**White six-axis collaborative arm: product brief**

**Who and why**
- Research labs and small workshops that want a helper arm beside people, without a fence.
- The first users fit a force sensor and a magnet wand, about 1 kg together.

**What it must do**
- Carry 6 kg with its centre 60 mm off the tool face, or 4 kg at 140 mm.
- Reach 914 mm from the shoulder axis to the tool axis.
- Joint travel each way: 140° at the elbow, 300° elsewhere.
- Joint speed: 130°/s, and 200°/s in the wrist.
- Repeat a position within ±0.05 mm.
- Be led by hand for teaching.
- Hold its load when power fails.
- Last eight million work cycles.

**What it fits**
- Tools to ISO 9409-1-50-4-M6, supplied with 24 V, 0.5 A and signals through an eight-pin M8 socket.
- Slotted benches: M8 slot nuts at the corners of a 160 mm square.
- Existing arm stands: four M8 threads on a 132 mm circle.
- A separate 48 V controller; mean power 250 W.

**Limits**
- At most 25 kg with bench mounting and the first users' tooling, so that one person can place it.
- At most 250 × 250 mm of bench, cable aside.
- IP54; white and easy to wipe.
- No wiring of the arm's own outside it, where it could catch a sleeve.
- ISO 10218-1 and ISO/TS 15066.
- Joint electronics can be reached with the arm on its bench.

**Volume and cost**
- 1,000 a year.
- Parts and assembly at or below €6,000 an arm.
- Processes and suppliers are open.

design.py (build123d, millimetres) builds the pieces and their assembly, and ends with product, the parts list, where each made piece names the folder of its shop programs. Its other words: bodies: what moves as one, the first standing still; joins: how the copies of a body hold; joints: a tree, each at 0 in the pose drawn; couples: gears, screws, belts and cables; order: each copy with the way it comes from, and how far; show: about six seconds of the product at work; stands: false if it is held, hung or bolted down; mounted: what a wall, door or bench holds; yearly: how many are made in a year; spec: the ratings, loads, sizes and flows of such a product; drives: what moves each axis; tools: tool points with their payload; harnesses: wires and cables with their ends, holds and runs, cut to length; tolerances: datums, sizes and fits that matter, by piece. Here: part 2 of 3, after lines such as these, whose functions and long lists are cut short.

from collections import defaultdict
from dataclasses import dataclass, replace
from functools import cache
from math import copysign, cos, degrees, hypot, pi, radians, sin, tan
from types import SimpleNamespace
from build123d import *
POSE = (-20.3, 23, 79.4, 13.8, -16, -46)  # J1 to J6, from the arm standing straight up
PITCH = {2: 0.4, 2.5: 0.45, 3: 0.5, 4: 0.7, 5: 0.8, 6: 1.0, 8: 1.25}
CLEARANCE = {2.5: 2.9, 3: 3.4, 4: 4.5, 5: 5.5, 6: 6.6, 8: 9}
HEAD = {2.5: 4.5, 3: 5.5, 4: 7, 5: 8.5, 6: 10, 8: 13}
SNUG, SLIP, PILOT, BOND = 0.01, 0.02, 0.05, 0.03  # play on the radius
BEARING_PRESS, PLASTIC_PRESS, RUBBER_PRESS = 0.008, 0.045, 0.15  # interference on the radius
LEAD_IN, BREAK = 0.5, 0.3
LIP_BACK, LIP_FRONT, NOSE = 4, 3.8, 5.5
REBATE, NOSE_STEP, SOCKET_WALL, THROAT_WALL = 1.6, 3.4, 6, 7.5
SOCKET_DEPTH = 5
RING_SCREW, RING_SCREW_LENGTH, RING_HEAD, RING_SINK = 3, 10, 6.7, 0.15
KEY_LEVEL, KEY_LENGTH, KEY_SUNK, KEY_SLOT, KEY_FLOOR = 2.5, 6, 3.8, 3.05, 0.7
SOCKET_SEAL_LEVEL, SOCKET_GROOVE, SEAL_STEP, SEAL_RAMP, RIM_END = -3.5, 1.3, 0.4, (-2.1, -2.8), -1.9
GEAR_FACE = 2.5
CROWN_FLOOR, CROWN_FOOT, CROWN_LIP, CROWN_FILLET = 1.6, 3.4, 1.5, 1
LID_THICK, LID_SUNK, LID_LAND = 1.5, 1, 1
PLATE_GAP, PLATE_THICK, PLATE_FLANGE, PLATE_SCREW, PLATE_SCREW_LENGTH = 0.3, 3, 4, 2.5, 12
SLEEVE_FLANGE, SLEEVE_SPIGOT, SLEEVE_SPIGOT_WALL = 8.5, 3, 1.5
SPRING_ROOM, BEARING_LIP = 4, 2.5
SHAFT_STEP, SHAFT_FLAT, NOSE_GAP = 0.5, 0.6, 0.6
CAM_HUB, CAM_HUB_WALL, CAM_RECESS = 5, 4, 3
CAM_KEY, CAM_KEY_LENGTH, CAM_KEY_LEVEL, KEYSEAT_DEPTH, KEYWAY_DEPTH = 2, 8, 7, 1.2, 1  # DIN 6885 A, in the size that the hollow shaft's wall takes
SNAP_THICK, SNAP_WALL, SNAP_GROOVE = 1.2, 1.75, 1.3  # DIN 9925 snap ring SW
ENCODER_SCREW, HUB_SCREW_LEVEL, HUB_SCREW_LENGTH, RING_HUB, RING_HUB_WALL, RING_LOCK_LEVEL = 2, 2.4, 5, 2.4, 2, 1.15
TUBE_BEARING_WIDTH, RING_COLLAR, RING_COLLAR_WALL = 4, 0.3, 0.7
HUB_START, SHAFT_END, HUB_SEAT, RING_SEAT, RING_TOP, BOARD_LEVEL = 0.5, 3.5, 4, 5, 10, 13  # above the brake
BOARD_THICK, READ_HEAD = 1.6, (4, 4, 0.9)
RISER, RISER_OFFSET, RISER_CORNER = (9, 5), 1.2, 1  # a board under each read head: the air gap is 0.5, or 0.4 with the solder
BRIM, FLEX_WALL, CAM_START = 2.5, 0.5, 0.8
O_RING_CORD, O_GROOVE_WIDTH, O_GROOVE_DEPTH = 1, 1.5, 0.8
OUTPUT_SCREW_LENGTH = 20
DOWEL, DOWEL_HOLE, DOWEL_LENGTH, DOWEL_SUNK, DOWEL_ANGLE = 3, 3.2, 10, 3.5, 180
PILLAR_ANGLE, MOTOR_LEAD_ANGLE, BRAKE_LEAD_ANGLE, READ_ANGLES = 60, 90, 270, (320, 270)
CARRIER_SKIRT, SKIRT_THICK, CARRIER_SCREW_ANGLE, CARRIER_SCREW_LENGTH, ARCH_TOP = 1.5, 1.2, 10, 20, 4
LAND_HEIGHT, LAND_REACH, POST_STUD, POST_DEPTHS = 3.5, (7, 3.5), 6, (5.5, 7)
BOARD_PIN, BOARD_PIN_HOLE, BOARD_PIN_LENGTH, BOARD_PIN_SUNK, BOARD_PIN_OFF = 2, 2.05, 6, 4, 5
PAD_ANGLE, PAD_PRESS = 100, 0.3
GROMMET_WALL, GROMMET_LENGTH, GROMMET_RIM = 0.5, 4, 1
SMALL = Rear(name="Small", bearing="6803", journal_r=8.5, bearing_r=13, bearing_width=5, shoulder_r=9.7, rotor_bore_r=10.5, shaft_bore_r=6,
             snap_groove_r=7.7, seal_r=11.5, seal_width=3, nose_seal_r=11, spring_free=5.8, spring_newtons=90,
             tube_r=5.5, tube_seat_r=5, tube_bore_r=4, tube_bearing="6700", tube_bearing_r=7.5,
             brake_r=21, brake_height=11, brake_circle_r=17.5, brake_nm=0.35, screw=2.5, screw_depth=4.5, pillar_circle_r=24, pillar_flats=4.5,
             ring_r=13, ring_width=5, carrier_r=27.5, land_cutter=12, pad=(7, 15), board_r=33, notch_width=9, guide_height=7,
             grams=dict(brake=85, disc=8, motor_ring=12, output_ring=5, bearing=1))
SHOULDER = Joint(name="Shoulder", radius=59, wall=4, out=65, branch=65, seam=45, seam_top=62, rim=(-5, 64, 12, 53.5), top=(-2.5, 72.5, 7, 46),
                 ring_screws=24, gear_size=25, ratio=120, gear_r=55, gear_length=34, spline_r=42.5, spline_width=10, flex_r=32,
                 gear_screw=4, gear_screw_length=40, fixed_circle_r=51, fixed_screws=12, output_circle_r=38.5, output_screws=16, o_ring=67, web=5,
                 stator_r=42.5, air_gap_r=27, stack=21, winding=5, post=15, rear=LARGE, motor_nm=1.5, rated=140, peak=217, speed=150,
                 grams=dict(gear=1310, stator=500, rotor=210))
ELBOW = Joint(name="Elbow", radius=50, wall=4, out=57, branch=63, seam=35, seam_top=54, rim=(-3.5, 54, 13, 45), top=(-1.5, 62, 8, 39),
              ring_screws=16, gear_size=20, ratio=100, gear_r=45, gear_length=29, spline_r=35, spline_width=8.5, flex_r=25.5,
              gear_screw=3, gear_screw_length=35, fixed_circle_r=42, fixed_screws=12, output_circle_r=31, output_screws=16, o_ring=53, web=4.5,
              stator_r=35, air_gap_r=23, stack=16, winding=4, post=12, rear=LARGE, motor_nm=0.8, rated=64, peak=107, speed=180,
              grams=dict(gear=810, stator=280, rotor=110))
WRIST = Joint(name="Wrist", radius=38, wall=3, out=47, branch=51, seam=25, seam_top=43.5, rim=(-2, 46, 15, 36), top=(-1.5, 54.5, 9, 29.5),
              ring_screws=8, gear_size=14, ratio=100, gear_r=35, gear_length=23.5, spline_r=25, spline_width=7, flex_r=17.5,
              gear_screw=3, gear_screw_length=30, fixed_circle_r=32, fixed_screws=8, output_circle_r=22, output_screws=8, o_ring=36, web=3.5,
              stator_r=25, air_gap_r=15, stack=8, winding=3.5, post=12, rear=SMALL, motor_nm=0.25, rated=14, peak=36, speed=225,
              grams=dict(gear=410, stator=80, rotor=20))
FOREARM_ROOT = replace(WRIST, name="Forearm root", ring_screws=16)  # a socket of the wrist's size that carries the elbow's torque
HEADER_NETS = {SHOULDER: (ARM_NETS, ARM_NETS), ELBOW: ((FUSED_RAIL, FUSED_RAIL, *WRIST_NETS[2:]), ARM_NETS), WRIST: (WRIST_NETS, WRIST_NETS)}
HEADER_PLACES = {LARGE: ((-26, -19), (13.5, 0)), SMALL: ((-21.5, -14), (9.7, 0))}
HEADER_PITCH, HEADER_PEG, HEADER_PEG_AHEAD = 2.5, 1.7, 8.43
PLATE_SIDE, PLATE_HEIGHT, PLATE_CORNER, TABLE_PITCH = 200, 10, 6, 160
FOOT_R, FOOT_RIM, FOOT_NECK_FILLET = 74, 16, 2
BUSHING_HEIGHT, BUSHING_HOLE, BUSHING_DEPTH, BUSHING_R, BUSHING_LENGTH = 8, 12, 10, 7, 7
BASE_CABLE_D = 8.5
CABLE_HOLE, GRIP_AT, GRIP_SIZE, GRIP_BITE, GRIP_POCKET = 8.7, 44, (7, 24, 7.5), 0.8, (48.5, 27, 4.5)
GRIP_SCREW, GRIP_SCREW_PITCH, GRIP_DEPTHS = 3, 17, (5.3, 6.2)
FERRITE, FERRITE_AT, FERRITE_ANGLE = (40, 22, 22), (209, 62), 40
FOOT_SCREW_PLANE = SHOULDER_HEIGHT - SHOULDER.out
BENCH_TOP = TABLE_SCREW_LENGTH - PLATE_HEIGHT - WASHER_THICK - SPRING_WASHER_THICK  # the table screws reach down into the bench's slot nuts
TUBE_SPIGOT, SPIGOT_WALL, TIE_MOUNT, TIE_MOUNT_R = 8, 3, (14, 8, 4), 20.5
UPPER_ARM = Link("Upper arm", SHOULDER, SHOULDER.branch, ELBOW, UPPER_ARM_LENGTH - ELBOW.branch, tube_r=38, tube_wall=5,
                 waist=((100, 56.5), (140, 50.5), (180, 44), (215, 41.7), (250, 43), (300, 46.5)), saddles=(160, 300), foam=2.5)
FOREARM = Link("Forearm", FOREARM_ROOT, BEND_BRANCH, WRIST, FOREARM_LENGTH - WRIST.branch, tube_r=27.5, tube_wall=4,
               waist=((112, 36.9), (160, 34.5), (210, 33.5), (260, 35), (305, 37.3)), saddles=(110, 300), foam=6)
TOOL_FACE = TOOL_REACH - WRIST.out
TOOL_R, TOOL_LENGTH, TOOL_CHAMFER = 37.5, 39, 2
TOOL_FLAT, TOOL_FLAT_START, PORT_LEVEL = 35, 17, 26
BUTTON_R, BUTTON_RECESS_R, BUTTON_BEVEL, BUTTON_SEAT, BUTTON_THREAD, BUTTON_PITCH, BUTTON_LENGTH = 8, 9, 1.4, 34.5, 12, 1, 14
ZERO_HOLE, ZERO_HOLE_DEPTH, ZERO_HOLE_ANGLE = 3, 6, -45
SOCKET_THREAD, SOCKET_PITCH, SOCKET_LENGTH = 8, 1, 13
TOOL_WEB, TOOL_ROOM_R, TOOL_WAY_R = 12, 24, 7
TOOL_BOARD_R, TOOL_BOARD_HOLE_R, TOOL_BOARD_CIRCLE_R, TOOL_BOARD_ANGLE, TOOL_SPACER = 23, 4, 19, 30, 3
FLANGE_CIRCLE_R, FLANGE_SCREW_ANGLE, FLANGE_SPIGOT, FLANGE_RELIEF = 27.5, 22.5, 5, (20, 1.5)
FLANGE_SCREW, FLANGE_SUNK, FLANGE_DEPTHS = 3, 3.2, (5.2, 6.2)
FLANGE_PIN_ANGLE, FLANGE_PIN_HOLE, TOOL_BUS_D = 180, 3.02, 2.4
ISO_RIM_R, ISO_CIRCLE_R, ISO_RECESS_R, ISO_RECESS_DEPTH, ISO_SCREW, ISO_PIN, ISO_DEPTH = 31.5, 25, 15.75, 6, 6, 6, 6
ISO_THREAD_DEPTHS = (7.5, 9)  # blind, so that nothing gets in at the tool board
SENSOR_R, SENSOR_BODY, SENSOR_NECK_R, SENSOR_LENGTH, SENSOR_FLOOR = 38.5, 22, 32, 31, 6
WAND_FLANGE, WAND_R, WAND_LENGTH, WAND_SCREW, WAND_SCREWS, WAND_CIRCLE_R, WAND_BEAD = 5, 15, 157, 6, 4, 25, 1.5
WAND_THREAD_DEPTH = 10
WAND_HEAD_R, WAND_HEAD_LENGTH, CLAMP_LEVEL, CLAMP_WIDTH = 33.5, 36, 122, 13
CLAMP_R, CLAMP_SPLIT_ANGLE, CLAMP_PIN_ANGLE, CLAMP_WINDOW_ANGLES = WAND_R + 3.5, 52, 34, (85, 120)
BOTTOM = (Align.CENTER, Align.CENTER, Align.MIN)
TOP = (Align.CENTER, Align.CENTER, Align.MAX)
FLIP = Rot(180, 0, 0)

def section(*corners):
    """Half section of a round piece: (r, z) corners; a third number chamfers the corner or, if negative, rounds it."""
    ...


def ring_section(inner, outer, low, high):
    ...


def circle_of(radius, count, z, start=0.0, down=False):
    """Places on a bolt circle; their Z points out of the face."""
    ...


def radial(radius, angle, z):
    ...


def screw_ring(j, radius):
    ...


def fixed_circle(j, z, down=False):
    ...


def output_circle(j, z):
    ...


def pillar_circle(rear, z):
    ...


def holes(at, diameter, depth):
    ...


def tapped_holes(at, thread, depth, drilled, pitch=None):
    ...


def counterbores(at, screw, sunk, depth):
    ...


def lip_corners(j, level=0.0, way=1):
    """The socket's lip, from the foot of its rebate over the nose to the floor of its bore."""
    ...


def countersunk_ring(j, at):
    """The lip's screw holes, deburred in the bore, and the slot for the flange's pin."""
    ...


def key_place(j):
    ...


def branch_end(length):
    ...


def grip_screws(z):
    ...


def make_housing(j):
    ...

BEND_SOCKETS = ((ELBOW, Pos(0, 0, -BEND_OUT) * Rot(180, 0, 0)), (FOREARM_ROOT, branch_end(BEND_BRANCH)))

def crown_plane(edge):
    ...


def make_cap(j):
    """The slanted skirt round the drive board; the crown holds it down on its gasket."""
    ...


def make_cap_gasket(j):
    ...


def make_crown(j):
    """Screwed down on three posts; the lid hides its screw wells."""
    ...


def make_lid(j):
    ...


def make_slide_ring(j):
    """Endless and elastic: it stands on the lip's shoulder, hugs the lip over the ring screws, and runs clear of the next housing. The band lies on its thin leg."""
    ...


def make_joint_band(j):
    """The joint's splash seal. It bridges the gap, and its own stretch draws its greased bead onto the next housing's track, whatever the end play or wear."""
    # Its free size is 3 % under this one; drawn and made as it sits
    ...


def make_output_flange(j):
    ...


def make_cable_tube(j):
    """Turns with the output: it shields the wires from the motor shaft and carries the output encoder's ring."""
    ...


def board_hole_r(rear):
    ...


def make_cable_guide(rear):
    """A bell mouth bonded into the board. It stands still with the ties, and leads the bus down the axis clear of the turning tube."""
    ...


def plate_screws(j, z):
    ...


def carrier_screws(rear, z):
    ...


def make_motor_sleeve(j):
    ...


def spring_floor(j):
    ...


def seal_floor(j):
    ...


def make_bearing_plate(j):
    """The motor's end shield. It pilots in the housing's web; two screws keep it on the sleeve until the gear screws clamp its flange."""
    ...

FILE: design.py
def shaft_seats(j):
    """The ground seats as (radius, from, to): nose seal and wave generator, seal and front bearing, rotor, back bearing and brake, encoder hub."""
    rear, cam_back, hub = j.rear, j.gear_face + j.spline_width + CAM_HUB, j.brake_back + HUB_START
    end_r = rear.journal_r - SHAFT_STEP - SNUG / 2
    return ((end_r, j.gear_face - rear.seal_width + NOSE_GAP, cam_back), (rear.journal_r, cam_back, j.plate_back),
            (rear.rotor_bore_r - BOND, j.stack_front, j.stack_back + 1), (rear.journal_r, j.end_wall, hub), (end_r, hub, j.brake_back + SHAFT_END))


def motor_shaft_section(j, grinding=0.0):
    rear, collar, edge = j.rear, j.rear.rotor_bore_r + 1, 0.15 + grinding
    (cam, front, cam_back), (journal, _, _), (rotor, _, rotor_back), _, (hub, hub_start, end) = ((r + grinding, low, high) for r, low, high in shaft_seats(j))
    return section((rear.shaft_bore_r, front), (cam, front, LEAD_IN + grinding), (cam, cam_back), (journal, cam_back, edge), (journal, j.plate_back),
                   (rear.shoulder_r, j.plate_back), (rear.shoulder_r, j.stack_front - 2), (collar, j.stack_front - 2), (collar, j.stack_front),
                   (rotor, j.stack_front), (rotor, rotor_back, edge), (rear.shoulder_r, rotor_back), (rear.shoulder_r, j.end_wall),
                   (journal, j.end_wall), (journal, hub_start, edge), (hub, hub_start), (hub, end, BREAK + grinding), (rear.shaft_bore_r, end))


def flat_height(rear):
    return rear.journal_r - SHAFT_STEP - SHAFT_FLAT


def shaft_flat(j):
    """It drives the brake disc and takes the encoder hub's set screw."""
    return j.sleeve_back, j.brake_back + SHAFT_END + 1


def keyseat(j):
    """On the floor under the wave generator's key."""
    return radial(j.rear.journal_r - SHAFT_STEP - KEYSEAT_DEPTH, 0, j.gear_face + CAM_KEY_LEVEL)


def snap_groove(j):
    return j.gear_face + CAM_START, j.gear_face + CAM_START + SNAP_GROOVE


@cache
def make_motor_shaft(j):
    low, high = shaft_flat(j)
    with BuildPart() as shaft:
        revolve(motor_shaft_section(j))
        revolve(ring_section(j.rear.snap_groove_r, j.rear.journal_r, *snap_groove(j)), mode=Mode.SUBTRACT)
        with Locations((flat_height(j.rear), 0, low)):
            Box(5, 30, high - low, align=(Align.MIN, Align.CENTER, Align.MIN), mode=Mode.SUBTRACT)
        with BuildSketch(keyseat(j)):
            SlotOverall(CAM_KEY_LENGTH, CAM_KEY)
        extrude(amount=CAM_KEY, mode=Mode.SUBTRACT)
    return shaft.part


def encoder_hub_section(rear):
    bore, top, rim = rear.journal_r - SHAFT_STEP, HUB_SEAT + TUBE_BEARING_WIDTH, rear.ring_r + 2
    return section((bore, HUB_START, BREAK), (rim, HUB_START, BREAK), (rim, RING_SEAT), (rear.ring_r - BOND, RING_SEAT), (rear.ring_r - BOND, top, BREAK),
                   (rear.tube_bearing_r - BEARING_PRESS, top, BREAK), (rear.tube_bearing_r - BEARING_PRESS, SHAFT_END), (bore, SHAFT_END))


def hub_screw(radius):
    return radial(radius, 0, HUB_SCREW_LEVEL)


@cache
def make_encoder_hub(rear):
    """Seats on the shaft's end and comes off with its ring and the cable tube's bearing, once its set screw is loose."""
    with BuildPart() as hub:
        revolve(encoder_hub_section(rear))
        holes([hub_screw(rear.ring_r + 3)], ENCODER_SCREW, rear.ring_r)
    return hub.part


def carrier_height(rear):
    return rear.brake_height + BOARD_LEVEL


def carrier_bore(rear):
    return rear.ring_r + rear.ring_width + 1


def carrier_section(rear):
    pilot, room, shelf, top = rear.carrier_r - SKIRT_THICK, rear.brake_r + 0.5, rear.brake_height + 1, carrier_height(rear)
    return section((pilot, -CARRIER_SKIRT, BREAK), (rear.carrier_r, -CARRIER_SKIRT), (rear.carrier_r, top, BREAK), (carrier_bore(rear), top),
                   (carrier_bore(rear), shelf), (room, shelf), (room, 0, LEAD_IN), (pilot, 0))


def land_gaps(rear):
    """The arcs that are milled away between the three lands, as (radius, from, to)."""
    radius = (carrier_bore(rear) + rear.carrier_r) / 2
    before, after = (degrees((reach + rear.land_cutter / 2) / radius) for reach in LAND_REACH)
    return [(radius, angle + after, angle + 120 - before) for angle in range(PILLAR_ANGLE, 360, 120)]


def land_relief(rear):
    with BuildSketch() as relief:
        for radius, start, end in land_gaps(rear):
            SlotArc(Edge.make_circle(radius, start_angle=start, end_angle=end), rear.land_cutter)
    return relief.sketch


def board_pins(rear, z):
    return circle_of(rear.pillar_circle_r, 3, z, PILLAR_ANGLE - degrees(BOARD_PIN_OFF / rear.pillar_circle_r))[:2]


@cache
def make_board_carrier(rear):
    """A stiff ring round the brake: it holds the read heads true to the bearings, and leads the power stage's heat into the sleeve."""
    top = carrier_height(rear)
    with BuildPart() as carrier:
        revolve(carrier_section(rear))
        extrude(Pos(0, 0, top) * land_relief(rear), LAND_HEIGHT, dir=(0, 0, -1), mode=Mode.SUBTRACT)
        with Locations((0, 0, rear.brake_height + ARCH_TOP)):
            Box(rear.notch_width, 3 * rear.carrier_r, top, align=TOP, mode=Mode.SUBTRACT)
        counterbores(carrier_screws(rear, top), rear.screw, top + rear.screw_depth - CARRIER_SCREW_LENGTH, top)
        tapped_holes(pillar_circle(rear, top), rear.screw, *POST_DEPTHS)
        holes(board_pins(rear, top), BOARD_PIN, BOARD_PIN_SUNK)
    return carrier.part


def pad_place(rear, z):
    return circle_of(carrier_bore(rear) + BREAK + rear.pad[0] / 2, 1, z, PAD_ANGLE)[0]


def board_outline(rear):
    """Round, with a hole for the cable guide in the middle and notches for the bus, the motor leads and the brake leads."""
    with BuildSketch() as outline:
        Circle(rear.board_r)
        Circle(board_hole_r(rear), mode=Mode.SUBTRACT)
        for angle in (0, MOTOR_LEAD_ANGLE, BRAKE_LEAD_ANGLE):
            with PolarLocations(rear.board_r, 1, angle):
                Circle(rear.notch_width / 2, mode=Mode.SUBTRACT)
        with PolarLocations(rear.pillar_circle_r, 3, PILLAR_ANGLE):
            Circle(CLEARANCE[rear.screw] / 2, mode=Mode.SUBTRACT)
        with Locations(*board_pins(rear, 0)):
            Circle(BOARD_PIN_HOLE / 2, mode=Mode.SUBTRACT)
    return outline.sketch


@cache
def make_drive_board(j):
    with BuildPart() as board:
        extrude(board_outline(j.rear), BOARD_THICK)
        for (x, y), nets in zip(HEADER_PLACES[j.rear], HEADER_NETS[j]):
            row = HEADER_PITCH * (len(nets) / 2 - 1)
            holes([Pos(x + HEADER_PEG_AHEAD, y + side * row / 2, BOARD_THICK) for side in (1, -1)], HEADER_PEG, BOARD_THICK)
    return board.part


def read_heads(rear):
    """Under the board: one over the motor's ring, one over the output's."""
    tracks = rear.ring_r + rear.ring_width / 2, rear.ring_r - 1 - READ_HEAD[1] / 2
    return [circle_of(track, 1, 0, angle)[0] * Rot(0, 0, 90) * FLIP for track, angle in zip(tracks, READ_ANGLES)]


def riser_outline():
    """About the read head's middle; the longer end takes its capacitor."""
    with BuildSketch() as outline:
        with Locations((RISER_OFFSET, 0)):
            RectangleRounded(*RISER, RISER_CORNER)
    return outline.sketch


@cache
def make_encoder_riser():
    """Soldered under the drive board, it brings a read head down past the other parts to its ring."""
    with BuildPart() as riser:
        extrude(riser_outline(), BOARD_THICK)
    return riser.part


# ================================================================ tool end
BUTTON_PLACE = radial(BUTTON_SEAT, 0, PORT_LEVEL)
SOCKET_PLACE = radial(TOOL_FLAT, 90, PORT_LEVEL)
ZERO_HOLE_PLACE = radial(TOOL_R, ZERO_HOLE_ANGLE, PORT_LEVEL)
FLANGE_PIN_PLACES = [circle_of(FLANGE_CIRCLE_R, 1, TOOL_LENGTH - FLANGE_SPIGOT, FLANGE_PIN_ANGLE, down)[0] for down in (False, True)]


def flange_screws(z):
    return circle_of(FLANGE_CIRCLE_R, 8, z, FLANGE_SCREW_ANGLE)


def tool_board_screws(z):
    return circle_of(TOOL_BOARD_CIRCLE_R, 3, z, TOOL_BOARD_ANGLE)


def iso_screws(z):
    return circle_of(ISO_CIRCLE_R, 4, z, 45)


def tool_body_section():
    seat = TOOL_LENGTH - FLANGE_SPIGOT
    return section((TOOL_R, LIP_BACK), *lip_corners(WRIST, way=-1), (TOOL_WAY_R, SOCKET_DEPTH), (TOOL_WAY_R, TOOL_WEB, LEAD_IN), (TOOL_ROOM_R, TOOL_WEB),
                   (TOOL_ROOM_R, seat), (ISO_RIM_R, seat), (ISO_RIM_R, TOOL_LENGTH, BREAK), (TOOL_R, TOOL_LENGTH, TOOL_CHAMFER))


@cache
def make_tool_body():
    with BuildPart() as body:
        revolve(tool_body_section())
        with Locations(*circle_of(TOOL_FLAT, 2, TOOL_FLAT_START, 90)):
            Box(5, 2 * TOOL_R, TOOL_LENGTH, align=(Align.MIN, Align.CENTER, Align.MIN), mode=Mode.SUBTRACT)
        holes([BUTTON_PLACE * Pos(0, 0, 5)], 2 * BUTTON_RECESS_R, 5)
        with Locations(radial(TOOL_R, 0, PORT_LEVEL)):
            Cone(BUTTON_RECESS_R - 1, BUTTON_RECESS_R + 2 * BUTTON_BEVEL + 1, 2 * BUTTON_BEVEL + 2, mode=Mode.SUBTRACT)
        holes([BUTTON_PLACE], BUTTON_THREAD, BUTTON_LENGTH)
        holes([SOCKET_PLACE], SOCKET_THREAD, SOCKET_LENGTH)
        holes([ZERO_HOLE_PLACE * Pos(0, 0, 1)], ZERO_HOLE, ZERO_HOLE_DEPTH + 1)
        tapped_holes(flange_screws(TOOL_LENGTH - FLANGE_SPIGOT), FLANGE_SCREW, *FLANGE_DEPTHS)
        holes(FLANGE_PIN_PLACES[:1], DOWEL, KEY_SUNK)
        holes(tool_board_screws(TOOL_WEB), SMALL.screw, TOOL_WEB - SOCKET_DEPTH)
        countersunk_ring(WRIST, FLIP)
    return body.part


def tool_flange_section():
    back, rim, floor = TOOL_LENGTH - FLANGE_SPIGOT, ISO_RIM_R - SNUG, TOOL_FACE - ISO_RECESS_DEPTH
    relief_r, relief = FLANGE_RELIEF
    return section((0, back + relief), (relief_r, back + relief), (relief_r, back), (rim, back, LEAD_IN), (rim, TOOL_FACE, LEAD_IN),
                   (ISO_RECESS_R, TOOL_FACE, LEAD_IN), (ISO_RECESS_R, floor), (0, floor))


@cache
def make_tool_flange():
    thick = TOOL_FACE - TOOL_LENGTH + FLANGE_SPIGOT
    with BuildPart() as flange:
        revolve(tool_flange_section())
        tapped_holes(iso_screws(TOOL_FACE), ISO_SCREW, *ISO_THREAD_DEPTHS)
        holes(circle_of(ISO_CIRCLE_R, 1, TOOL_FACE), ISO_PIN, ISO_DEPTH)
        holes(FLANGE_PIN_PLACES[1:], FLANGE_PIN_HOLE, KEY_SUNK)
        counterbores(flange_screws(TOOL_FACE), FLANGE_SCREW, FLANGE_SUNK, thick)
    return flange.part


def tool_board_outline():
    with BuildSketch() as outline:
        Circle(TOOL_BOARD_R)
        Circle(TOOL_BOARD_HOLE_R, mode=Mode.SUBTRACT)
        with PolarLocations(TOOL_BOARD_CIRCLE_R, 3, TOOL_BOARD_ANGLE):
            Circle(SMALL.screw / 2 + 0.1, mode=Mode.SUBTRACT)
    return outline.sketch


@cache
def make_tool_board():
    with BuildPart() as board:
        extrude(tool_board_outline(), BOARD_THICK)
    return board.part


# ================================================================ bought units
@cache
def make_ring(inner, outer, low, high):
    """Seals, washers, spacers and magnet rings."""
    with BuildPart() as ring:
        revolve(ring_section(inner, outer, low, high))
    return ring.part


def make_wave_spring(rear):
    # Four crest-to-crest turns, drawn as the tube that they fill when fitted
    return make_ring(rear.seal_r, rear.bearing_r - 0.2, 0, SPRING_ROOM)


@cache
def make_bearing_ring(seat_r, track_r, width):
    """The balls are drawn as a rib of the inner ring that runs in the outer ring's groove."""
    with BuildPart() as ring:
        revolve(section((seat_r, 0), (track_r, 0), (track_r, width / 4), (track_r + width / 5, width / 2), (track_r, 3 * width / 4), (track_r, width), (seat_r, width)))
    return ring.part


def d_bore(radius, flat, low, high):
    with BuildSketch(Plane.XY.offset(low)) as bore:
        Circle(radius)
        with Locations((flat, 0)):
            Rectangle(radius, 2 * radius, align=(Align.MIN, Align.CENTER), mode=Mode.SUBTRACT)
    extrude(bore.sketch, high - low, mode=Mode.SUBTRACT)


@cache
def make_flexspline(j):
    """Hat type: its brim is clamped to the housing."""
    back, brim_r = j.gear_length, j.fixed_circle_r - 3.5
    with BuildPart() as flexspline:
        revolve(section((j.flex_r - FLEX_WALL, CAM_START), (j.flex_r, CAM_START), (j.flex_r, back - 2 * FLEX_WALL), (brim_r, back - 2 * FLEX_WALL), (brim_r, back - BRIM),
                        (j.gear_r - SLIP, back - BRIM), (j.gear_r - SLIP, back, BREAK), (brim_r, back), (brim_r, back - FLEX_WALL), (j.flex_r - FLEX_WALL, back - FLEX_WALL)))
        holes(fixed_circle(j, back), CLEARANCE[j.gear_screw], BRIM)
    return flexspline.part


@cache
def make_circular_spline(j):
    with BuildPart() as spline:
        revolve(section((j.flex_r + 0.1, 0), (j.spline_r - SLIP, 0, BREAK), (j.spline_r - SLIP, j.spline_width), (j.flex_r + 0.1, j.spline_width)))
        holes(output_circle(j, 0), CLEARANCE[j.gear_screw], j.spline_width)
    return spline.part


def raceway(j, play):
    middle = (j.spline_width + j.gear_length - BRIM) / 2
    return [(j.race_r + play, middle - 2), (j.race_r + 2 + play, middle), (j.race_r + play, middle + 2)]


@cache
def make_crossed_roller_inner(j):
    back = j.gear_length - BRIM
    with BuildPart() as ring:
        revolve(section((j.flex_r + 0.8, j.spline_width), (j.race_r, j.spline_width), *raceway(j, 0), (j.race_r, back), (j.flex_r + 0.8, back)))
        holes(output_circle(j, j.spline_width), j.gear_screw, 11)
    return ring.part

@cache
def make_crossed_roller_outer(j):
    front, back, play = j.spline_width + 0.5, j.gear_length - BRIM, 0.04
    with BuildPart() as ring:
        revolve(section((j.gear_r - SLIP, front), (j.race_r + play, front), *raceway(j, play), (j.race_r + play, back), (j.gear_r - SLIP, back)))
        holes(fixed_circle(j, back), CLEARANCE[j.gear_screw], back - front)
    return ring.part


@cache
def make_wave_generator(j):
    """Keyed to the shaft, between its shoulder and a snap ring that lies sunk in the cam's face."""
    # The oval cam and its flexible bearing are drawn round
    bore, rim, back = j.rear.journal_r - SHAFT_STEP, j.flex_r - FLEX_WALL - 0.1, j.spline_width + CAM_HUB
    recess_r, floor, hub_r = bore + CAM_RECESS, CAM_START + SNAP_GROOVE, bore + CAM_HUB_WALL
    with BuildPart() as cam:
        revolve(section((bore, floor), (recess_r, floor), (recess_r, CAM_START), (rim, CAM_START), (rim, j.spline_width, LEAD_IN),
                        (hub_r, j.spline_width), (hub_r, back), (bore, back)))
        Box(bore + KEYWAY_DEPTH, CAM_KEY, back, align=(Align.MIN, Align.CENTER, Align.MIN), mode=Mode.SUBTRACT)
    return cam.part


@cache
def make_cam_key():
    with BuildPart() as key:
        with BuildSketch():
            SlotOverall(CAM_KEY_LENGTH, CAM_KEY)
        extrude(amount=CAM_KEY)
    return key.part


@cache
def make_snap_ring(rear):
    with BuildPart() as ring:
        revolve(ring_section(rear.snap_groove_r, rear.snap_groove_r + SNAP_WALL, 0, SNAP_THICK))
        Box(2 * rear.snap_groove_r, SNAP_WALL, SNAP_THICK, align=(Align.MAX, Align.CENTER, Align.MIN), mode=Mode.SUBTRACT)
    return ring.part


@cache
def make_stator(j):
    bore, back, wound = j.air_gap_r + 0.25, j.stator_r - BOND, j.stator_r - 1.2
    with BuildPart() as stator:
        revolve(section((bore, 0), (bore + 1, 0), (bore + 1, -j.winding, -1.5), (wound, -j.winding, -1.5), (wound, 0), (back, 0), (back, j.stack), (wound, j.stack),
                        (wound, j.stack + j.winding, -0.5), (bore + 1, j.stack + j.winding, -1.5), (bore + 1, j.stack), (bore, j.stack)))
    return stator.part


def make_rotor(j):
    return make_ring(j.rear.rotor_bore_r, j.air_gap_r - 0.25, 0, j.stack)


BRAKE_SCREW_LENGTH, BRAKE_DISC = 12, (1.6, 3.9)


@cache
def make_brake(rear):
    """Coil, springs, armature and end plate round the disc's room."""
    bore, room_r, (low, high) = rear.journal_r + 1, rear.brake_circle_r - 2.5, BRAKE_DISC
    with BuildPart() as brake:
        revolve(section((bore, 0), (rear.brake_r, 0), (rear.brake_r, rear.brake_height, LEAD_IN), (bore, rear.brake_height),
                        (bore, high + 0.1), (room_r, high + 0.1), (room_r, low - 0.1), (bore, low - 0.1)))
        counterbores(circle_of(rear.brake_circle_r, 3, rear.brake_height), rear.screw, rear.brake_height + rear.screw_depth - BRAKE_SCREW_LENGTH, rear.brake_height)
    return brake.part


@cache
def make_brake_disc(rear):
    with BuildPart() as disc:
        revolve(ring_section(0, rear.brake_circle_r - 3, *BRAKE_DISC))
        d_bore(rear.journal_r + 0.03, flat_height(rear) + 0.03, *BRAKE_DISC)
    return disc.part


def encoder_ring_screw(rear):
    return radial(rear.tube_seat_r - SNUG + RING_HUB_WALL, 0, RING_TOP + RING_LOCK_LEVEL)


@cache
def make_output_encoder_ring(rear):
    """It slides on the cable tube: its gap to the read head is set with a gauge from the carrier's lands.
    Its collar keeps the tube's floating bearing in, and meets only the inner ring."""
    bore, foot, hub_r = rear.tube_seat_r, HUB_SEAT + TUBE_BEARING_WIDTH + 0.6, rear.tube_seat_r + RING_HUB_WALL
    with BuildPart() as ring:
        revolve(section((bore, foot), (rear.ring_r - 1, foot), (rear.ring_r - 1, RING_TOP), (hub_r, RING_TOP), (hub_r, RING_TOP + RING_HUB), (bore, RING_TOP + RING_HUB)))
        revolve(ring_section(bore, bore + RING_COLLAR_WALL, foot - RING_COLLAR, foot))
        holes([encoder_ring_screw(rear) * Pos(0, 0, 1)], ENCODER_SCREW, RING_HUB_WALL + 2)
    return ring.part


@cache
def make_thermal_pad(rear):
    with BuildPart() as pad:
        Box(*rear.pad, LAND_HEIGHT + PAD_PRESS, align=BOTTOM)
    return pad.part


@cache
def make_read_head():
    with BuildPart() as head:
        Box(*READ_HEAD, align=BOTTOM)
    return head.part


@cache
def make_standoff(rear, length):
    """Hexagon spacer with a stud below and a tapped hole above."""
    with BuildPart() as standoff:
        with BuildSketch():
            RegularPolygon(rear.pillar_flats / 2, 6, major_radius=False, rotation=30)
        extrude(amount=length)
        Cylinder(rear.screw / 2, POST_STUD, align=TOP)
        holes([Pos(0, 0, length)], rear.screw, 7)
    return standoff.part


@cache
def make_grommet(rear):
    bore, neck_r, rim_r = rear.tube_bore_r - GROMMET_WALL, rear.tube_bore_r + RUBBER_PRESS, rear.tube_seat_r
    with BuildPart() as grommet:
        revolve(section((bore, -GROMMET_LENGTH), (neck_r, -GROMMET_LENGTH, BREAK), (neck_r, 0), (rim_r, 0), (rim_r, GROMMET_RIM), (bore, GROMMET_RIM, -0.9)))
    return grommet.part


@cache
def make_tie_mount():
    """A bridge on a curved foot."""
    with BuildPart() as mount:
        Box(*TIE_MOUNT, align=BOTTOM)
        with Locations(Pos(0, 0, TIE_MOUNT_R) * Rot(0, -90, 0)):
            Cylinder(TIE_MOUNT_R, TIE_MOUNT[0], mode=Mode.INTERSECT)
        with Locations((0, 0, TIE_MOUNT[2] - 1)):
            Box(4, TIE_MOUNT[1], 1.6, align=TOP, mode=Mode.SUBTRACT)
    return mount.part


@cache
def make_saddle_mount(radius):
    """The same bridge on a hollow foot."""
    with BuildPart() as mount:
        with Locations((0, 0, -0.5)):
            Box(*TIE_MOUNT, align=BOTTOM)
        with Locations(Pos(0, 0, -radius) * Rot(0, 90, 0)):
            Cylinder(radius, TIE_MOUNT[0], mode=Mode.SUBTRACT)
        with Locations((0, 0, TIE_MOUNT[2] - 1.5)):
            Box(4, TIE_MOUNT[1], 1.6, align=TOP, mode=Mode.SUBTRACT)
    return mount.part


@cache
def make_o_ring(bore):
    with BuildPart() as ring:
        Torus((bore + O_RING_CORD) / 2, O_RING_CORD / 2)
    return ring.part


def hex_socket(top, flats, depth):
    with BuildSketch(Plane.XY.offset(top)) as socket:
        RegularPolygon(flats / 2, 6, major_radius=False)
    extrude(socket.sketch, -depth, mode=Mode.SUBTRACT)


@cache
def make_cap_screw(d, length):
    with BuildPart() as screw:
        revolve(section((0, -length), (d / 2, -length), (d / 2, 0), (HEAD[d] / 2, 0), (HEAD[d] / 2, d, d / 10), (0, d)))
        hex_socket(d, 0.8 * d, 0.55 * d)
    return screw.part


@cache
def make_button_screw(d, length):
    with BuildPart() as screw:
        revolve(section((0, -length), (d / 2, -length), (d / 2, 0), (0.94 * d, 0), (0.94 * d, 0.55 * d, -0.5 * d), (0, 0.55 * d)))
        hex_socket(0.55 * d, 0.65 * d, 0.35 * d)
    return screw.part


@cache
def make_set_screw(d, length):
    with BuildPart() as screw:
        revolve(section((0, -length), (d / 2, -length, d / 6), (d / 2, 0), (0, 0)))
        hex_socket(0, d / 2, 0.4 * d)
    return screw.part


@cache
def make_ring_screw():
    r = RING_SCREW / 2
    with BuildPart() as screw:
        revolve(section((0, -RING_SCREW_LENGTH), (r, -RING_SCREW_LENGTH), (r, r - RING_HEAD / 2), (RING_HEAD / 2, 0), (0, 0)))
        hex_socket(0, 2, 1.3)
    return screw.part


@cache
def make_dowel(d, length):
    with BuildPart() as pin:
        revolve(section((0, 0), (d / 2, 0, BREAK), (d / 2, length, BREAK), (0, length)))
    return pin.part


@cache
def make_strain_relief():
    bore, neck_r = BASE_CABLE_D / 2 - RUBBER_PRESS, BUSHING_HOLE / 2 + RUBBER_PRESS
    with BuildPart() as bushing:
        revolve(section((bore, -BUSHING_DEPTH), (neck_r, -BUSHING_DEPTH, LEAD_IN), (neck_r, 0), (BUSHING_R, 0), (BUSHING_R, 2.5), (neck_r, 2.5), (neck_r, 4),
                        (BUSHING_R, 4), (BUSHING_R, BUSHING_LENGTH, -1.5), (bore, BUSHING_LENGTH)))
    return bushing.part


@cache
def make_cord_grip():
    """Screwed down over the cable's bed in the foot; its rib bites into the jacket."""
    width, length, height = GRIP_SIZE
    with BuildPart() as grip:
        with BuildSketch(Pos(GRIP_AT, 0, 0)):
            SlotOverall(length, width, rotation=90)
        extrude(amount=height)
        holes([radial(FOOT_R, 0, 0)], CABLE_HOLE, FOOT_R)
        with Locations((GRIP_AT, 0, BASE_CABLE_D / 2 - GRIP_BITE)):
            Box(2, CABLE_HOLE, 2, align=BOTTOM)
        holes(grip_screws(height), CLEARANCE[GRIP_SCREW], height)
    return grip.part


@cache
def make_ferrite():
    """Two hinged halves, with latch windows in the sides and a sprung tongue at each end of the top."""
    length, width, height = FERRITE
    with BuildPart() as ferrite:
        with BuildSketch(Plane.YZ):
            RectangleRounded(width, height, 2)
            Circle(BASE_CABLE_D / 2, mode=Mode.SUBTRACT)
        extrude(amount=length)
        with Locations(Pos(length / 2, 0, 0)), GridLocations(0, width, 1, 2):
            Box(length, 2, 0.5, mode=Mode.SUBTRACT)
        with Locations(Pos(length / 2, 0, 2)), GridLocations(length / 4, width, 3, 2):
            Box(2, 2, 5, mode=Mode.SUBTRACT)
        with Locations(Pos(length / 2, 0, height / 2)), GridLocations(0.7 * length, 0, 2, 1):
            Box(1.5, width / 2, 2, mode=Mode.SUBTRACT)
    return ferrite.part


@cache
def make_button():
    with BuildPart() as button:
        revolve(section((0, -BUTTON_LENGTH), (BUTTON_THREAD / 2, -BUTTON_LENGTH), (BUTTON_THREAD / 2, 0), (BUTTON_R, 0), (BUTTON_R, 2, 1.2),
                        (5.2, 2), (5.2, 1), (2.6, 1), (2.6, 2), (0, 2)))
    return button.part


@cache
def make_tool_socket():
    """IEC 61076-2-104 M8, eight ways."""
    with BuildPart() as socket:
        with BuildSketch():
            RegularPolygon(5.5, 6, major_radius=False)
        extrude(amount=3)
        revolve(section((0, -SOCKET_LENGTH), (SOCKET_THREAD / 2, -SOCKET_LENGTH), (SOCKET_THREAD / 2, 9, BREAK), (2.8, 9), (2.8, 4), (0, 4)))
    return socket.part


SENSOR_OUTLET = radial(SENSOR_R, -97, SENSOR_BODY - 5)


def wand_screws(z):
    return circle_of(WAND_CIRCLE_R, WAND_SCREWS, z)


@cache
def make_force_sensor():
    middle = SENSOR_BODY / 2
    with BuildPart() as sensor:
        revolve(section((0, -3), (ISO_RECESS_R - SLIP, -3, LEAD_IN), (ISO_RECESS_R - SLIP, 0), (SENSOR_R, 0, LEAD_IN), (SENSOR_R, middle - 0.5), (SENSOR_R - 3, middle - 0.5),
                        (SENSOR_R - 3, middle + 0.5), (SENSOR_R, middle + 0.5), (SENSOR_R, SENSOR_BODY, LEAD_IN), (SENSOR_NECK_R, SENSOR_BODY),
                        (SENSOR_NECK_R, SENSOR_LENGTH, BREAK), (0, SENSOR_LENGTH)))
        with Locations(SENSOR_OUTLET):
            Box(10, 16, 12)
        holes([SENSOR_OUTLET * Pos(0, y, 6) for y in (-5.5, 5.5)], 2.5, 1)
        holes([radial(SENSOR_R, 5, 1.6 * middle)], 3, 5)
        counterbores(iso_screws(SENSOR_LENGTH), ISO_SCREW, SENSOR_LENGTH - SENSOR_FLOOR, SENSOR_LENGTH)
        holes(wand_screws(SENSOR_LENGTH), WAND_SCREW, WAND_THREAD_DEPTH)
    return sensor.part


@cache
def make_wand():
    with BuildPart() as wand:
        revolve(section((WAND_R - 2, 0), (ISO_RIM_R, 0, BREAK), (ISO_RIM_R, WAND_FLANGE, BREAK), (WAND_R, WAND_FLANGE, WAND_BEAD), (WAND_R, WAND_LENGTH + 10), (WAND_R - 2, WAND_LENGTH + 10)))
        holes(wand_screws(WAND_FLANGE), CLEARANCE[WAND_SCREW], WAND_FLANGE)
    return wand.part


@cache
def make_wand_head():
    bore = WAND_R - PLASTIC_PRESS
    with BuildPart() as head:
        revolve(section((bore, 0), (WAND_HEAD_R, 0, -1.5), (WAND_HEAD_R, WAND_HEAD_LENGTH, -1.5), (0, WAND_HEAD_LENGTH), (0, 10), (bore, 10)))
    return head.part


@cache
def make_wand_clamp():
    """A hinged band with two windows, and a screw in its lug."""
    with BuildPart() as clamp:
        with BuildSketch():
            Circle(CLAMP_R)
            with Locations((WAND_R + 7, 0)):
                RectangleRounded(20, 18, 4)
            Circle(WAND_R, mode=Mode.SUBTRACT)
        extrude(amount=CLAMP_WIDTH)
        with Locations(radial(CLAMP_R, CLAMP_SPLIT_ANGLE, CLAMP_WIDTH / 2)):
            Box(CLAMP_WIDTH, 1.2, 5, mode=Mode.SUBTRACT)
        holes([radial(CLAMP_R + 1, CLAMP_PIN_ANGLE, CLAMP_WIDTH / 2)], 2.5, 2.5)
        with BuildSketch(*(radial(CLAMP_R + 1, angle, CLAMP_WIDTH / 2) for angle in CLAMP_WINDOW_ANGLES)):
            SlotOverall(5, 2.5, rotation=90)
        extrude(amount=-6, mode=Mode.SUBTRACT)
        with Locations(radial(WAND_R + 17, 0, CLAMP_WIDTH / 2)):
            Cylinder(HEAD[3] / 2, 2, align=BOTTOM)
    return clamp.part


# ================================================================ where the joints stand
PLATE = Pos(0, 0, BENCH_TOP)
FOOT = PLATE * Pos(0, 0, PLATE_HEIGHT)


def housing_on_flange(socket, j, angle):
    """The frame of a joint whose output flange sits in that socket."""
    return socket * Rot(0, 0, angle) * Pos(0, 0, j.out)


def housing_on_socket(flange, branch, angle):
    """The frame of a casting whose branch is slid over that flange."""
    return flange * Rot(0, 0, angle) * branch_end(branch).inverse()


J1_OUT = FOOT * Pos(0, 0, FOOT_SCREW_PLANE)
J1 = housing_on_flange(J1_OUT, SHOULDER, 90 + POSE[0])
J2_OUT = J1 * branch_end(SHOULDER.branch)
J2 = housing_on_flange(J2_OUT, SHOULDER, 180 + POSE[1])
UPPER_ARM_FRAME = J2 * branch_end(0)
J3 = housing_on_socket(UPPER_ARM_FRAME * Pos(0, 0, UPPER_ARM.end) * FLIP, ELBOW.branch, 0)
J3_OUT = J3 * Pos(0, 0, -ELBOW.out) * Rot(0, 0, 180 + POSE[2])
BEND = J3_OUT * BEND_SOCKETS[0][1].inverse()
FOREARM_FRAME = BEND * branch_end(0)
J4 = housing_on_socket(FOREARM_FRAME * Pos(0, 0, FOREARM.end) * FLIP, WRIST.branch, 0)
J4_OUT = J4 * Pos(0, 0, -WRIST.out) * Rot(0, 0, 180 - POSE[3])
J5 = housing_on_socket(J4_OUT, WRIST.branch, 0)
J5_OUT = J5 * Pos(0, 0, -WRIST.out) * Rot(0, 0, -90 - POSE[4])
J6 = housing_on_socket(J5_OUT, WRIST.branch, 0)
J6_OUT = J6 * Pos(0, 0, -WRIST.out) * Rot(0, 0, -POSE[5])
TOOL = J6_OUT * FLIP
FERRITE_FRAME = PLATE * Pos(*FERRITE_AT, FERRITE[2] / 2) * Rot(0, 0, FERRITE_ANGLE)

# Name, size, frame of the housing and of the output flange, the links that carry the two
AXES = (("base", SHOULDER, J1, J1_OUT, "shoulder", "foot"),
        ("shoulder", SHOULDER, J2, J2_OUT, "upper arm", "shoulder"),
        ("elbow", ELBOW, J3, J3_OUT, "upper arm", "forearm"),
        ("wrist 1", WRIST, J4, J4_OUT, "forearm", "wrist 1 link"),
        ("wrist 2", WRIST, J5, J5_OUT, "wrist 1 link", "wrist 2 link"),
        ("wrist 3", WRIST, J6, J6_OUT, "wrist 2 link", "tool"))
LINKS = ("foot", "shoulder", "upper arm", "forearm", "wrist 1 link", "wrist 2 link", "tool")

# ================================================================ pieces, copies, joins and order
pieces, shapes, places, where = {}, {}, defaultdict(list), {}
bodies = defaultdict(list, {link: [] for link in LINKS})
joins, joints, couples, drives, order = [], [], [], [], []

ALLOY, WHITE_PAINT, WHITE_PLASTIC, GREY = "aluminium 6061-T6", "#f1f1ee paint", "#f1f1ee plastic", "#7d796e"


def point(frame, x=0.0, y=0.0, z=0.0):
    return [round(v, 3) for v in (frame * Pos(x, y, z)).position]


def way(frame, x=0.0, y=0.0, z=0.0):
    return [round(v, 6) for v in (frame * Pos(x, y, z)).position - frame.position]


def made(name, material, finish, make, *sizes, folder=None, **words):
    pieces[name] = {"folder": folder or name.lower().replace(" ", "_"), "material": material, "finish": finish, **words}
    shapes[name] = make, sizes
    return name


def bought(name, sold_as, make, *sizes, **words):
    pieces[name] = {"bought": sold_as, **words}
    shapes[name] = make, sizes
    return name


def cap_screw(name, d, length, **words):
    return bought(name, f"ISO4762 M{d:g}x{length:g}", make_cap_screw, d, length, **words)


def set_screw(name, d, length):
    return bought(f"{name} set screw, thread lock", f"ISO4026 M{d:g}x{length:g}", make_set_screw, d, length)


def dowel_pin(name, d, length):
    return bought(name, f"ISO2338 {d:g}x{length:g}", make_dowel, d, length)


def thread(d, at, depth, male=False, pitch=None):
    return {"male": male, "d": d, "pitch": pitch or PITCH[d], "from": point(at), "to": point(at, z=-depth)}


def put(piece, body, at):
    places[piece].append(at)
    copy = f"{piece}-{len(places[piece])}"
    bodies[body].append(copy)
    where[copy] = at
    return copy


def put_all(piece, body, frame, spots):
    return [put(piece, body, frame * spot) for spot in spots]


def step(what, direction=None, travel=60):
    return {"put": what if isinstance(what, list) else [what], **({"from": direction, "travel": travel} if direction else {})}


def copies(piece):
    make, sizes = shapes[piece]
    return [at * make(*sizes) for at in places[piece]]


def dress_flange(j, flange, body):
    """The pin and the O-ring of a flange that goes into a socket."""
    at, bore = where[flange], 2 * (j.socket_seal_r - O_GROOVE_DEPTH)
    pin = put(dowel_pin("Socket pin", DOWEL, KEY_LENGTH), body, at * key_place(j) * Pos(0, 0, -KEY_SUNK))
    name = WRIST.name if j is FOREARM_ROOT else j.name
    seal = put(bought(f"{name} socket O-ring", f"ORING {int(bore)}x{O_RING_CORD:g}", make_o_ring, int(bore)), body, at * Pos(0, 0, SOCKET_SEAL_LEVEL))
    joins.append([pin, flange, "press"])
    return [step(pin, way(at, x=1), 15), {"put": [seal], "in_place": "opened"}]


def screw_up(j, body, socket):
    """The ring of radial screws of one socket, driven crosswise with thread lock."""
    piece = bought("Ring screw, thread lock", f"ISO10642 M{RING_SCREW}x{RING_SCREW_LENGTH}", make_ring_screw)
    screws = put_all(piece, body, socket, screw_ring(j, j.radius - REBATE - RING_SINK))
    half = len(screws) // 2
    return [step(screw, way(where[screw], z=1), 15) for pair in zip(screws[:half], screws[half:]) for screw in pair]


def close_joint(j, body, socket, lip, finish=WHITE_PLASTIC, name=None):
    """Screws, slide ring and band of the socket on a joint's output flange."""
    ring = put(made(f"{name or j.name} slide ring", "TPU", finish, make_slide_ring, j, folder=f"{j.name.lower()}_slide_ring"), body, socket)
    band = put(made(f"{j.name} joint band", "rubber NBR", "#5f5d57 rubber", make_joint_band, j), body, socket)
    joins.extend([[ring, lip, "press"], [band, ring, "press"]])
    return [*screw_up(j, body, socket), {"put": [ring], "in_place": "opened"}, {"put": [band], "in_place": "opened"}]


def ball_bearing(name, sold_as, bore, outside, width, inner_body, outer_body, at, **words):
    track = bore + 0.32 * (outside - bore)
    return [put(bought(f"{name} inner ring", sold_as, make_bearing_ring, bore, track, width, **words), inner_body, at),
            put(bought(f"{name} outer ring", sold_as, make_bearing_ring, outside, track + 0.05, width, **words), outer_body, at)]


def shaft_seal(name, bore, outside, width):
    return bought(name, f"radial shaft seal G {2 * bore:g} x {2 * outside:g} x {width:g} NBR", make_ring, bore, outside + RUBBER_PRESS, 0, width,
                  material="rubber NBR", finish="black rubber", grams=2)


def build_carrier(axis, rear, seat, fixed):
    """The board's carrier with its two pins, thermal pad and tie mount."""
    up, top = way(seat, z=1), carrier_height(rear)
    carrier = put(made(f"{rear.name} board carrier", ALLOY, "aluminium", make_board_carrier, rear), fixed, seat)
    pins = put_all(dowel_pin("Board pin", BOARD_PIN, BOARD_PIN_LENGTH), fixed, seat, board_pins(rear, top - BOARD_PIN_SUNK))
    pad = put(bought(f"{rear.name} thermal pad", f"soft thermal gap pad {rear.pad[0]} x {rear.pad[1]}, 6 W/m K", make_thermal_pad, rear, material="silicone", finish="#8fa3b5 rubber"),
              fixed, seat * pad_place(rear, top - LAND_HEIGHT))
    mount = put(bought(f"{rear.name} carrier tie mount", f"bonded cable tie mount 14 x 8 for {2 * rear.carrier_r:g} mm tube", make_saddle_mount, rear.carrier_r,
                       material="PA6", finish="white plastic"), fixed, seat * radial(rear.carrier_r, 0, top - LAND_HEIGHT - TIE_MOUNT[0] / 2 - 1))
    screws = put_all(cap_screw(f"{rear.name} carrier screw, thread lock", rear.screw, CARRIER_SCREW_LENGTH), fixed, seat, carrier_screws(rear, CARRIER_SCREW_LENGTH - rear.screw_depth))
    joins.extend([*([pin, carrier, "press"] for pin in pins), [pad, carrier, "glue"], [mount, carrier, "glue"]])
    order.append({"group": f"{axis} carrier", "steps": [step(carrier), step(pins, up), step(pad, up), step(mount, way(seat, x=1))]})
    return mount, [step(f"@{axis} carrier", up), step(screws, up)]


def build_motor(axis, j, frame, fixed, rotor):
    """Sleeve, frameless motor, shaft, bearings, seal, brake, motor encoder ring, board carrier and key, built aside as one cartridge."""
    rear, up, down = j.rear, way(frame, z=1), way(frame, z=-1)

    def at(z):
        return frame * Pos(0, 0, z)

    motor = f"frameless servo motor {2 * j.stator_r:g} x {j.stack:g}, 48 V, {j.motor_nm:g} N m, with winding thermistor"
    brake = f"spring-applied holding brake {rear.brake_nm:g} N m, 48 V"
    sleeve = put(made(f"{j.name} motor sleeve", ALLOY, "aluminium", make_motor_sleeve, j), fixed, frame)
    plate = put(made(f"{j.name} bearing plate", ALLOY, "aluminium", make_bearing_plate, j), fixed, frame)
    shield_screws = put_all(cap_screw("Bearing plate screw, thread lock", PLATE_SCREW, PLATE_SCREW_LENGTH), fixed, frame, plate_screws(j, j.sleeve_face + SLEEVE_FLANGE))
    shaft = put(made(f"{j.name} motor shaft", "alloy steel 42CrMo4", "steel", make_motor_shaft, j), rotor, frame)
    hub = put(made(f"{rear.name} encoder hub", ALLOY, "aluminium", make_encoder_hub, rear), rotor, at(j.brake_back))
    hub_lock = put(set_screw("Encoder hub", ENCODER_SCREW, HUB_SCREW_LENGTH), rotor, at(j.brake_back) * hub_screw(flat_height(rear) + HUB_SCREW_LENGTH))
    key = put(bought("Wave generator key", f"parallel key DIN 6885 A {CAM_KEY} x {CAM_KEY} x {CAM_KEY_LENGTH}", make_cam_key, material="steel C45", finish="steel"),
              rotor, frame * keyseat(j))
    stator = put(bought(f"{j.name} motor stator", motor, make_stator, j, material="steel", finish="copper", grams=j.grams["stator"]), fixed, at(j.stack_front))
    magnets = put(bought(f"{j.name} motor rotor", motor, make_rotor, j, material="steel", finish="blackened steel", grams=j.grams["rotor"]), rotor, at(j.stack_front))
    front, back = (ball_bearing(f"Bearing {rear.bearing}", f"BEARING {rear.bearing}", rear.journal_r, rear.bearing_r, rear.bearing_width, rotor, fixed, at(z))
                   for z in (j.plate_back - rear.bearing_width, j.end_wall))
    # The spring holds the back bearing on the sleeve's lip against the wave generator's thrust: 174 N at the shoulder's peak torque, 52 N at the wrist's.
    spring = put(bought(f"{rear.name} wave spring", f"crest-to-crest wave spring for a {2 * rear.bearing_r:g} mm bore, free length {rear.spring_free:g}, {rear.spring_newtons:g} N at {SPRING_ROOM:g}",
                        make_wave_spring, rear, material="spring steel", finish="steel"), fixed, at(spring_floor(j)))
    seal = put(shaft_seal(f"{rear.name} shaft seal", rear.journal_r, rear.seal_r, rear.seal_width), fixed, at(seal_floor(j)))
    coil = put(bought(f"{rear.name} brake", brake, make_brake, rear, material="steel", finish="zinc steel", grams=rear.grams["brake"]), fixed, at(j.sleeve_back))
    disc = put(bought(f"{rear.name} brake disc", brake, make_brake_disc, rear, material="steel", finish="blackened steel", grams=rear.grams["disc"]), rotor, at(j.sleeve_back))
    brake_screws = put_all(cap_screw(f"{rear.name} brake screw, thread lock", rear.screw, BRAKE_SCREW_LENGTH), fixed, frame,
                           circle_of(rear.brake_circle_r, 3, j.sleeve_back + BRAKE_SCREW_LENGTH - rear.screw_depth))
    ring = put(bought(f"{rear.name} motor encoder ring", f"magnetic encoder ring {2 * rear.ring_r:g} bore, 17 bit", make_ring, rear.ring_r, rear.ring_r + rear.ring_width,
                      RING_SEAT, RING_TOP, material="steel", finish="blackened steel", grams=rear.grams["motor_ring"]), rotor, at(j.brake_back))
    dowel = put(dowel_pin("Sleeve dowel", DOWEL, DOWEL_LENGTH), fixed, frame * circle_of(j.fixed_circle_r, 1, j.sleeve_face + DOWEL_SUNK - DOWEL_LENGTH, DOWEL_ANGLE)[0])
    mount, fit_carrier = build_carrier(axis, rear, at(j.sleeve_back), fixed)
    joins.extend([[stator, sleeve, "glue"], [magnets, shaft, "glue"], [front[0], shaft, "press"], [back[0], shaft, "press"],
                  [seal, plate, "press"], [ring, hub, "glue"], [dowel, sleeve, "press"], [key, shaft, "press"]])
    order.extend([
        {"group": f"{axis} rotor", "steps": [step(shaft), step(magnets, up), step(front, down), step(back, up)]},
        {"group": f"{axis} bearing plate", "steps": [step(plate), step(seal, up), step(spring, up)]},
        {"group": f"{axis} motor", "steps": [step(sleeve), step(dowel, down), step(stator, down), step(f"@{axis} rotor", down, 90),
                                             step(f"@{axis} bearing plate", down), step(shield_screws, up), step([coil, disc], up), step(brake_screws, up),
                                             step(hub, up), step(hub_lock, way(frame, x=1), 20), step(ring, up), *fit_carrier,
                                             step(key, way(frame, x=1), 20)]}])
    return SimpleNamespace(stator=stator, magnets=magnets, shaft=shaft, hub=hub, coil=coil, mount=mount)


def standoff(name, rear, length):
    return bought(name, f"hexagon standoff M{rear.screw:g} x {length:g}, male and female, thread lock on the stud", make_standoff, rear, length, material="steel", finish="zinc steel",
                  threads=[thread(rear.screw, Location(), POST_STUD, male=True), thread(rear.screw, Pos(0, 0, length), 7)])


def build_gear(j, frame, out, fixed, moving, rotor):
    """The five parts of one bought strain wave unit."""
    # Its wave generator is ordered with a keyed hub to suit the shaft; teeth, rollers and seal are not drawn
    unit = f"strain wave reducer, hollow hat type, size {j.gear_size}, ratio {j.ratio}, with crossed roller bearing (SHG-{j.gear_size}-{j.ratio}-2SO)"
    housed, driven = frame * Pos(0, 0, j.gear_face), out * Pos(0, 0, GEAR_FACE)
    threads = [thread(j.gear_screw, spot, 11) for spot in output_circle(j, j.spline_width)]
    parts = (("flexspline", make_flexspline, fixed, housed, 0.06, {}), ("wave generator", make_wave_generator, rotor, housed, 0.11, {}),
             ("circular spline", make_circular_spline, moving, driven, 0.13, {}), ("crossed roller outer ring", make_crossed_roller_outer, fixed, housed, 0.39, {}),
             ("crossed roller inner ring", make_crossed_roller_inner, moving, driven, 0.31, {"threads": threads}))
    return [put(bought(f"{j.name} {name}", unit, make, j, material="steel", finish="steel", grams=round(share * j.grams["gear"]), **words), body, at)
            for name, make, body, at, share, words in parts]

def build_joint(axis, j, frame, out, fixed, moving):
    """One joint module, complete but for its wires and its cap."""
    rear, rotor, up, down = j.rear, f"{axis} rotor", way(frame, z=1), way(frame, z=-1)
    turning = out * Pos(0, 0, j.out)
    housing = put(made(f"{j.name} housing", "aluminium A356", WHITE_PAINT, make_housing, j), fixed, frame)
    flexspline, cam, spline, *bearing = build_gear(j, frame, out, fixed, moving, rotor)
    joint = build_motor(axis, j, frame, fixed, rotor)
    # The oval wave generator can't pass the flexspline's diaphragm: it goes in from the toothed end, once the gear is screwed down.
    snap_ring = put(bought(f"{rear.name} snap ring", f"circlip without lugs, snap ring DIN 9925 SW {2 * (rear.journal_r - SHAFT_STEP):g}", make_snap_ring, rear,
                           material="spring steel", finish="blackened steel", flexible=True), rotor, frame * Pos(0, 0, snap_groove(j)[0]))
    # Both faces of the web are bedded in anaerobic flange sealant, which keeps the grease in the gear; it is not drawn
    # The gear screws enter the sleeve by 1.9 d (M4, 4.5 N m) and 2.2 d (M3, 2 N m); their grip carries 2.3 times the peak torque or more.
    gear_screws = put_all(cap_screw(f"{j.name} gear screw, thread lock", j.gear_screw, j.gear_screw_length), fixed, frame,
                          fixed_circle(j, j.gear_face + j.spline_width + 0.5, down=True))
    flange = put(made(f"{j.name} output flange", "aluminium 7075-T6", "aluminium", make_output_flange, j), moving, out)
    o_ring = put(bought(f"{j.name} O-ring", f"ORING {j.o_ring:g}x{O_RING_CORD:g}", make_o_ring, j.o_ring), moving, out * Pos(0, 0, GEAR_FACE - O_GROOVE_DEPTH / 2))
    nose_seal = put(shaft_seal(f"{rear.name} nose seal", rear.journal_r - SHAFT_STEP, rear.nose_seal_r, rear.seal_width), moving, out * Pos(0, 0, GEAR_FACE - rear.seal_width))
    flange_screws = put_all(cap_screw(f"Output screw M{j.gear_screw:g}, thread lock", j.gear_screw, OUTPUT_SCREW_LENGTH), moving, out,
                            output_circle(j, j.gear_screw + 0.2 - SOCKET_DEPTH))
    tube = put(made(f"{j.name} cable tube", ALLOY, "aluminium", make_cable_tube, j), moving, turning)
    # Its turning outer ring is pressed into the hub, which takes up most of a normal bearing's play: hence C4.
    steady = ball_bearing(f"Bearing {rear.tube_bearing}", f"thin-section ball bearing {rear.tube_bearing} ZZ C4", rear.tube_seat_r, rear.tube_bearing_r, TUBE_BEARING_WIDTH,
                          moving, rotor, frame * Pos(0, 0, j.brake_back + HUB_SEAT), material="steel", finish="steel", grams=rear.grams["bearing"])
    ring = put(bought(f"{rear.name} output encoder ring", f"absolute magnetic encoder ring {2 * rear.tube_seat_r:g} bore, 19 bit", make_output_encoder_ring, rear,
                      material="steel", finish="blackened steel", grams=rear.grams["output_ring"], threads=[thread(ENCODER_SCREW, encoder_ring_screw(rear), RING_HUB_WALL)]),
               moving, turning * Pos(0, 0, j.brake_back))
    ring_lock = put(set_screw("Encoder ring", ENCODER_SCREW, RING_HUB_WALL), moving, where[ring] * encoder_ring_screw(rear))
    grommet = put(bought(f"{rear.name} grommet", f"rubber cable grommet for a {2 * rear.tube_bore_r:g} mm bore", make_grommet, rear, material="rubber", finish="black rubber"),
                  moving, out * Pos(0, 0, -SOCKET_DEPTH) * FLIP)
    board = put(made(f"{j.name if j is ELBOW else rear.name} drive board", "FR4", "green plastic", make_drive_board, j), fixed, frame * Pos(0, 0, j.board))
    guide = put(made(f"{rear.name} cable guide", "PA6", "white plastic", make_cable_guide, rear), fixed, frame * Pos(0, 0, j.board_top))
    risers = put_all(made("Encoder riser", "FR4", "green plastic", make_encoder_riser), fixed, where[board], read_heads(rear))
    heads = put_all(bought("Encoder read head", "magnetic encoder read head, SPI, 3.3 V", make_read_head, material="plastic", finish="black plastic", grams=0.1),
                    fixed, where[board] * Pos(0, 0, -BOARD_THICK), read_heads(rear))
    posts = put_all(standoff(f"{j.name} cap post", rear, j.post), fixed, frame, pillar_circle(rear, j.board_top))
    joins.extend([[tube, flange, "glue"], [nose_seal, flange, "press"], [steady[1], joint.hub, "press"],
                  [snap_ring, joint.shaft, "snap"], [grommet, tube, "press"], [guide, board, "glue"],
                  *([riser, board, "solder"] for riser in risers), *([head, riser, "solder"] for head, riser in zip(heads, risers))])
    order.extend([
        {"group": f"{axis} output", "steps": [step(flange), *dress_flange(j, flange, moving), step(nose_seal, up), step(tube, up), step(o_ring, up, 130), step(grommet, down)]},
        {"group": f"{axis} board", "steps": [step(board), step(risers, down), step(heads, down), step(guide, up)]},
        {"group": f"{axis} joint", "steps": [step(housing), step(f"@{axis} motor", up, 140), step([flexspline, spline, *bearing], down), step(gear_screws, down),
                                             step(cam, down), step(snap_ring, down, 20),
                                             step(f"@{axis} output", down, 130), step(flange_screws, down), step(steady, up), step(ring, up),
                                             step(ring_lock, way(where[ring_lock], z=1), 5), step(f"@{axis} board", up), step(posts, up)]}])
    joints.append({"name": f"{axis} motor", "type": "hinge", "on": fixed, "moves": rotor, "at": point(frame), "axis": up})
    drives.append({"joint": axis, "by": [joint.stator, joint.magnets], "rated": j.rated, "peak": j.peak, "speed": j.speed, "brake": True})
    # At J1 and J2 the housing turns about a flange that stands still; further out the flange turns.
    # The flexspline is held and the circular spline is the output, so the motor makes one turn more than the gear's nominal ratio.
    turns = j.ratio + 1
    ratio, driven = (turns, spline) if LINKS.index(fixed) < LINKS.index(moving) else (-turns, flexspline)
    couples.append({"follows": f"{axis} motor", "drive": axis, "ratio": ratio, "between": [cam, driven], "unit": True})
    return SimpleNamespace(**vars(joint), axis=axis, size=j, frame=frame, out=out, fixed=fixed, housing=housing, board=board, posts=posts)


def fit_cap(joint):
    j, frame, body, up = joint.size, joint.frame, joint.fixed, way(joint.frame, z=1)
    cap = put(made(f"{j.name} cap", "PC-ABS", WHITE_PLASTIC, make_cap, j), body, frame)
    gasket = put(made(f"{j.name} cap gasket", "foam", "#8a8a86 rubber", make_cap_gasket, j), body, frame)
    crown = put(made(f"{j.name} cap crown", "PC-ABS", f"{GREY} plastic", make_crown, j), body, frame)
    lid = put(made(f"{j.name} cap lid", "ABS", WHITE_PLASTIC, make_lid, j), body, frame * crown_plane(j.top).offset(-LID_SUNK).location)
    screws = put_all(bought(f"{j.rear.name} cap screw, nylon patch", f"ISO7380 M{j.rear.screw:g}x6", make_button_screw, j.rear.screw, 6), body, frame,
                     pillar_circle(j.rear, j.post_top + CROWN_FLOOR))
    # The lid is on a ring of sealing tape and is prised off at the crown's notch for service
    joins.extend([[crown, cap, "glue"], [gasket, cap, "glue"], [lid, crown, "glue"]])
    order.extend([{"group": f"{joint.axis} cap", "steps": [step(cap), step(crown, up), step(gasket, way(frame, z=-1))]},
                  step(f"@{joint.axis} cap", up), step(screws, up, 30), step(lid, up, 20)])
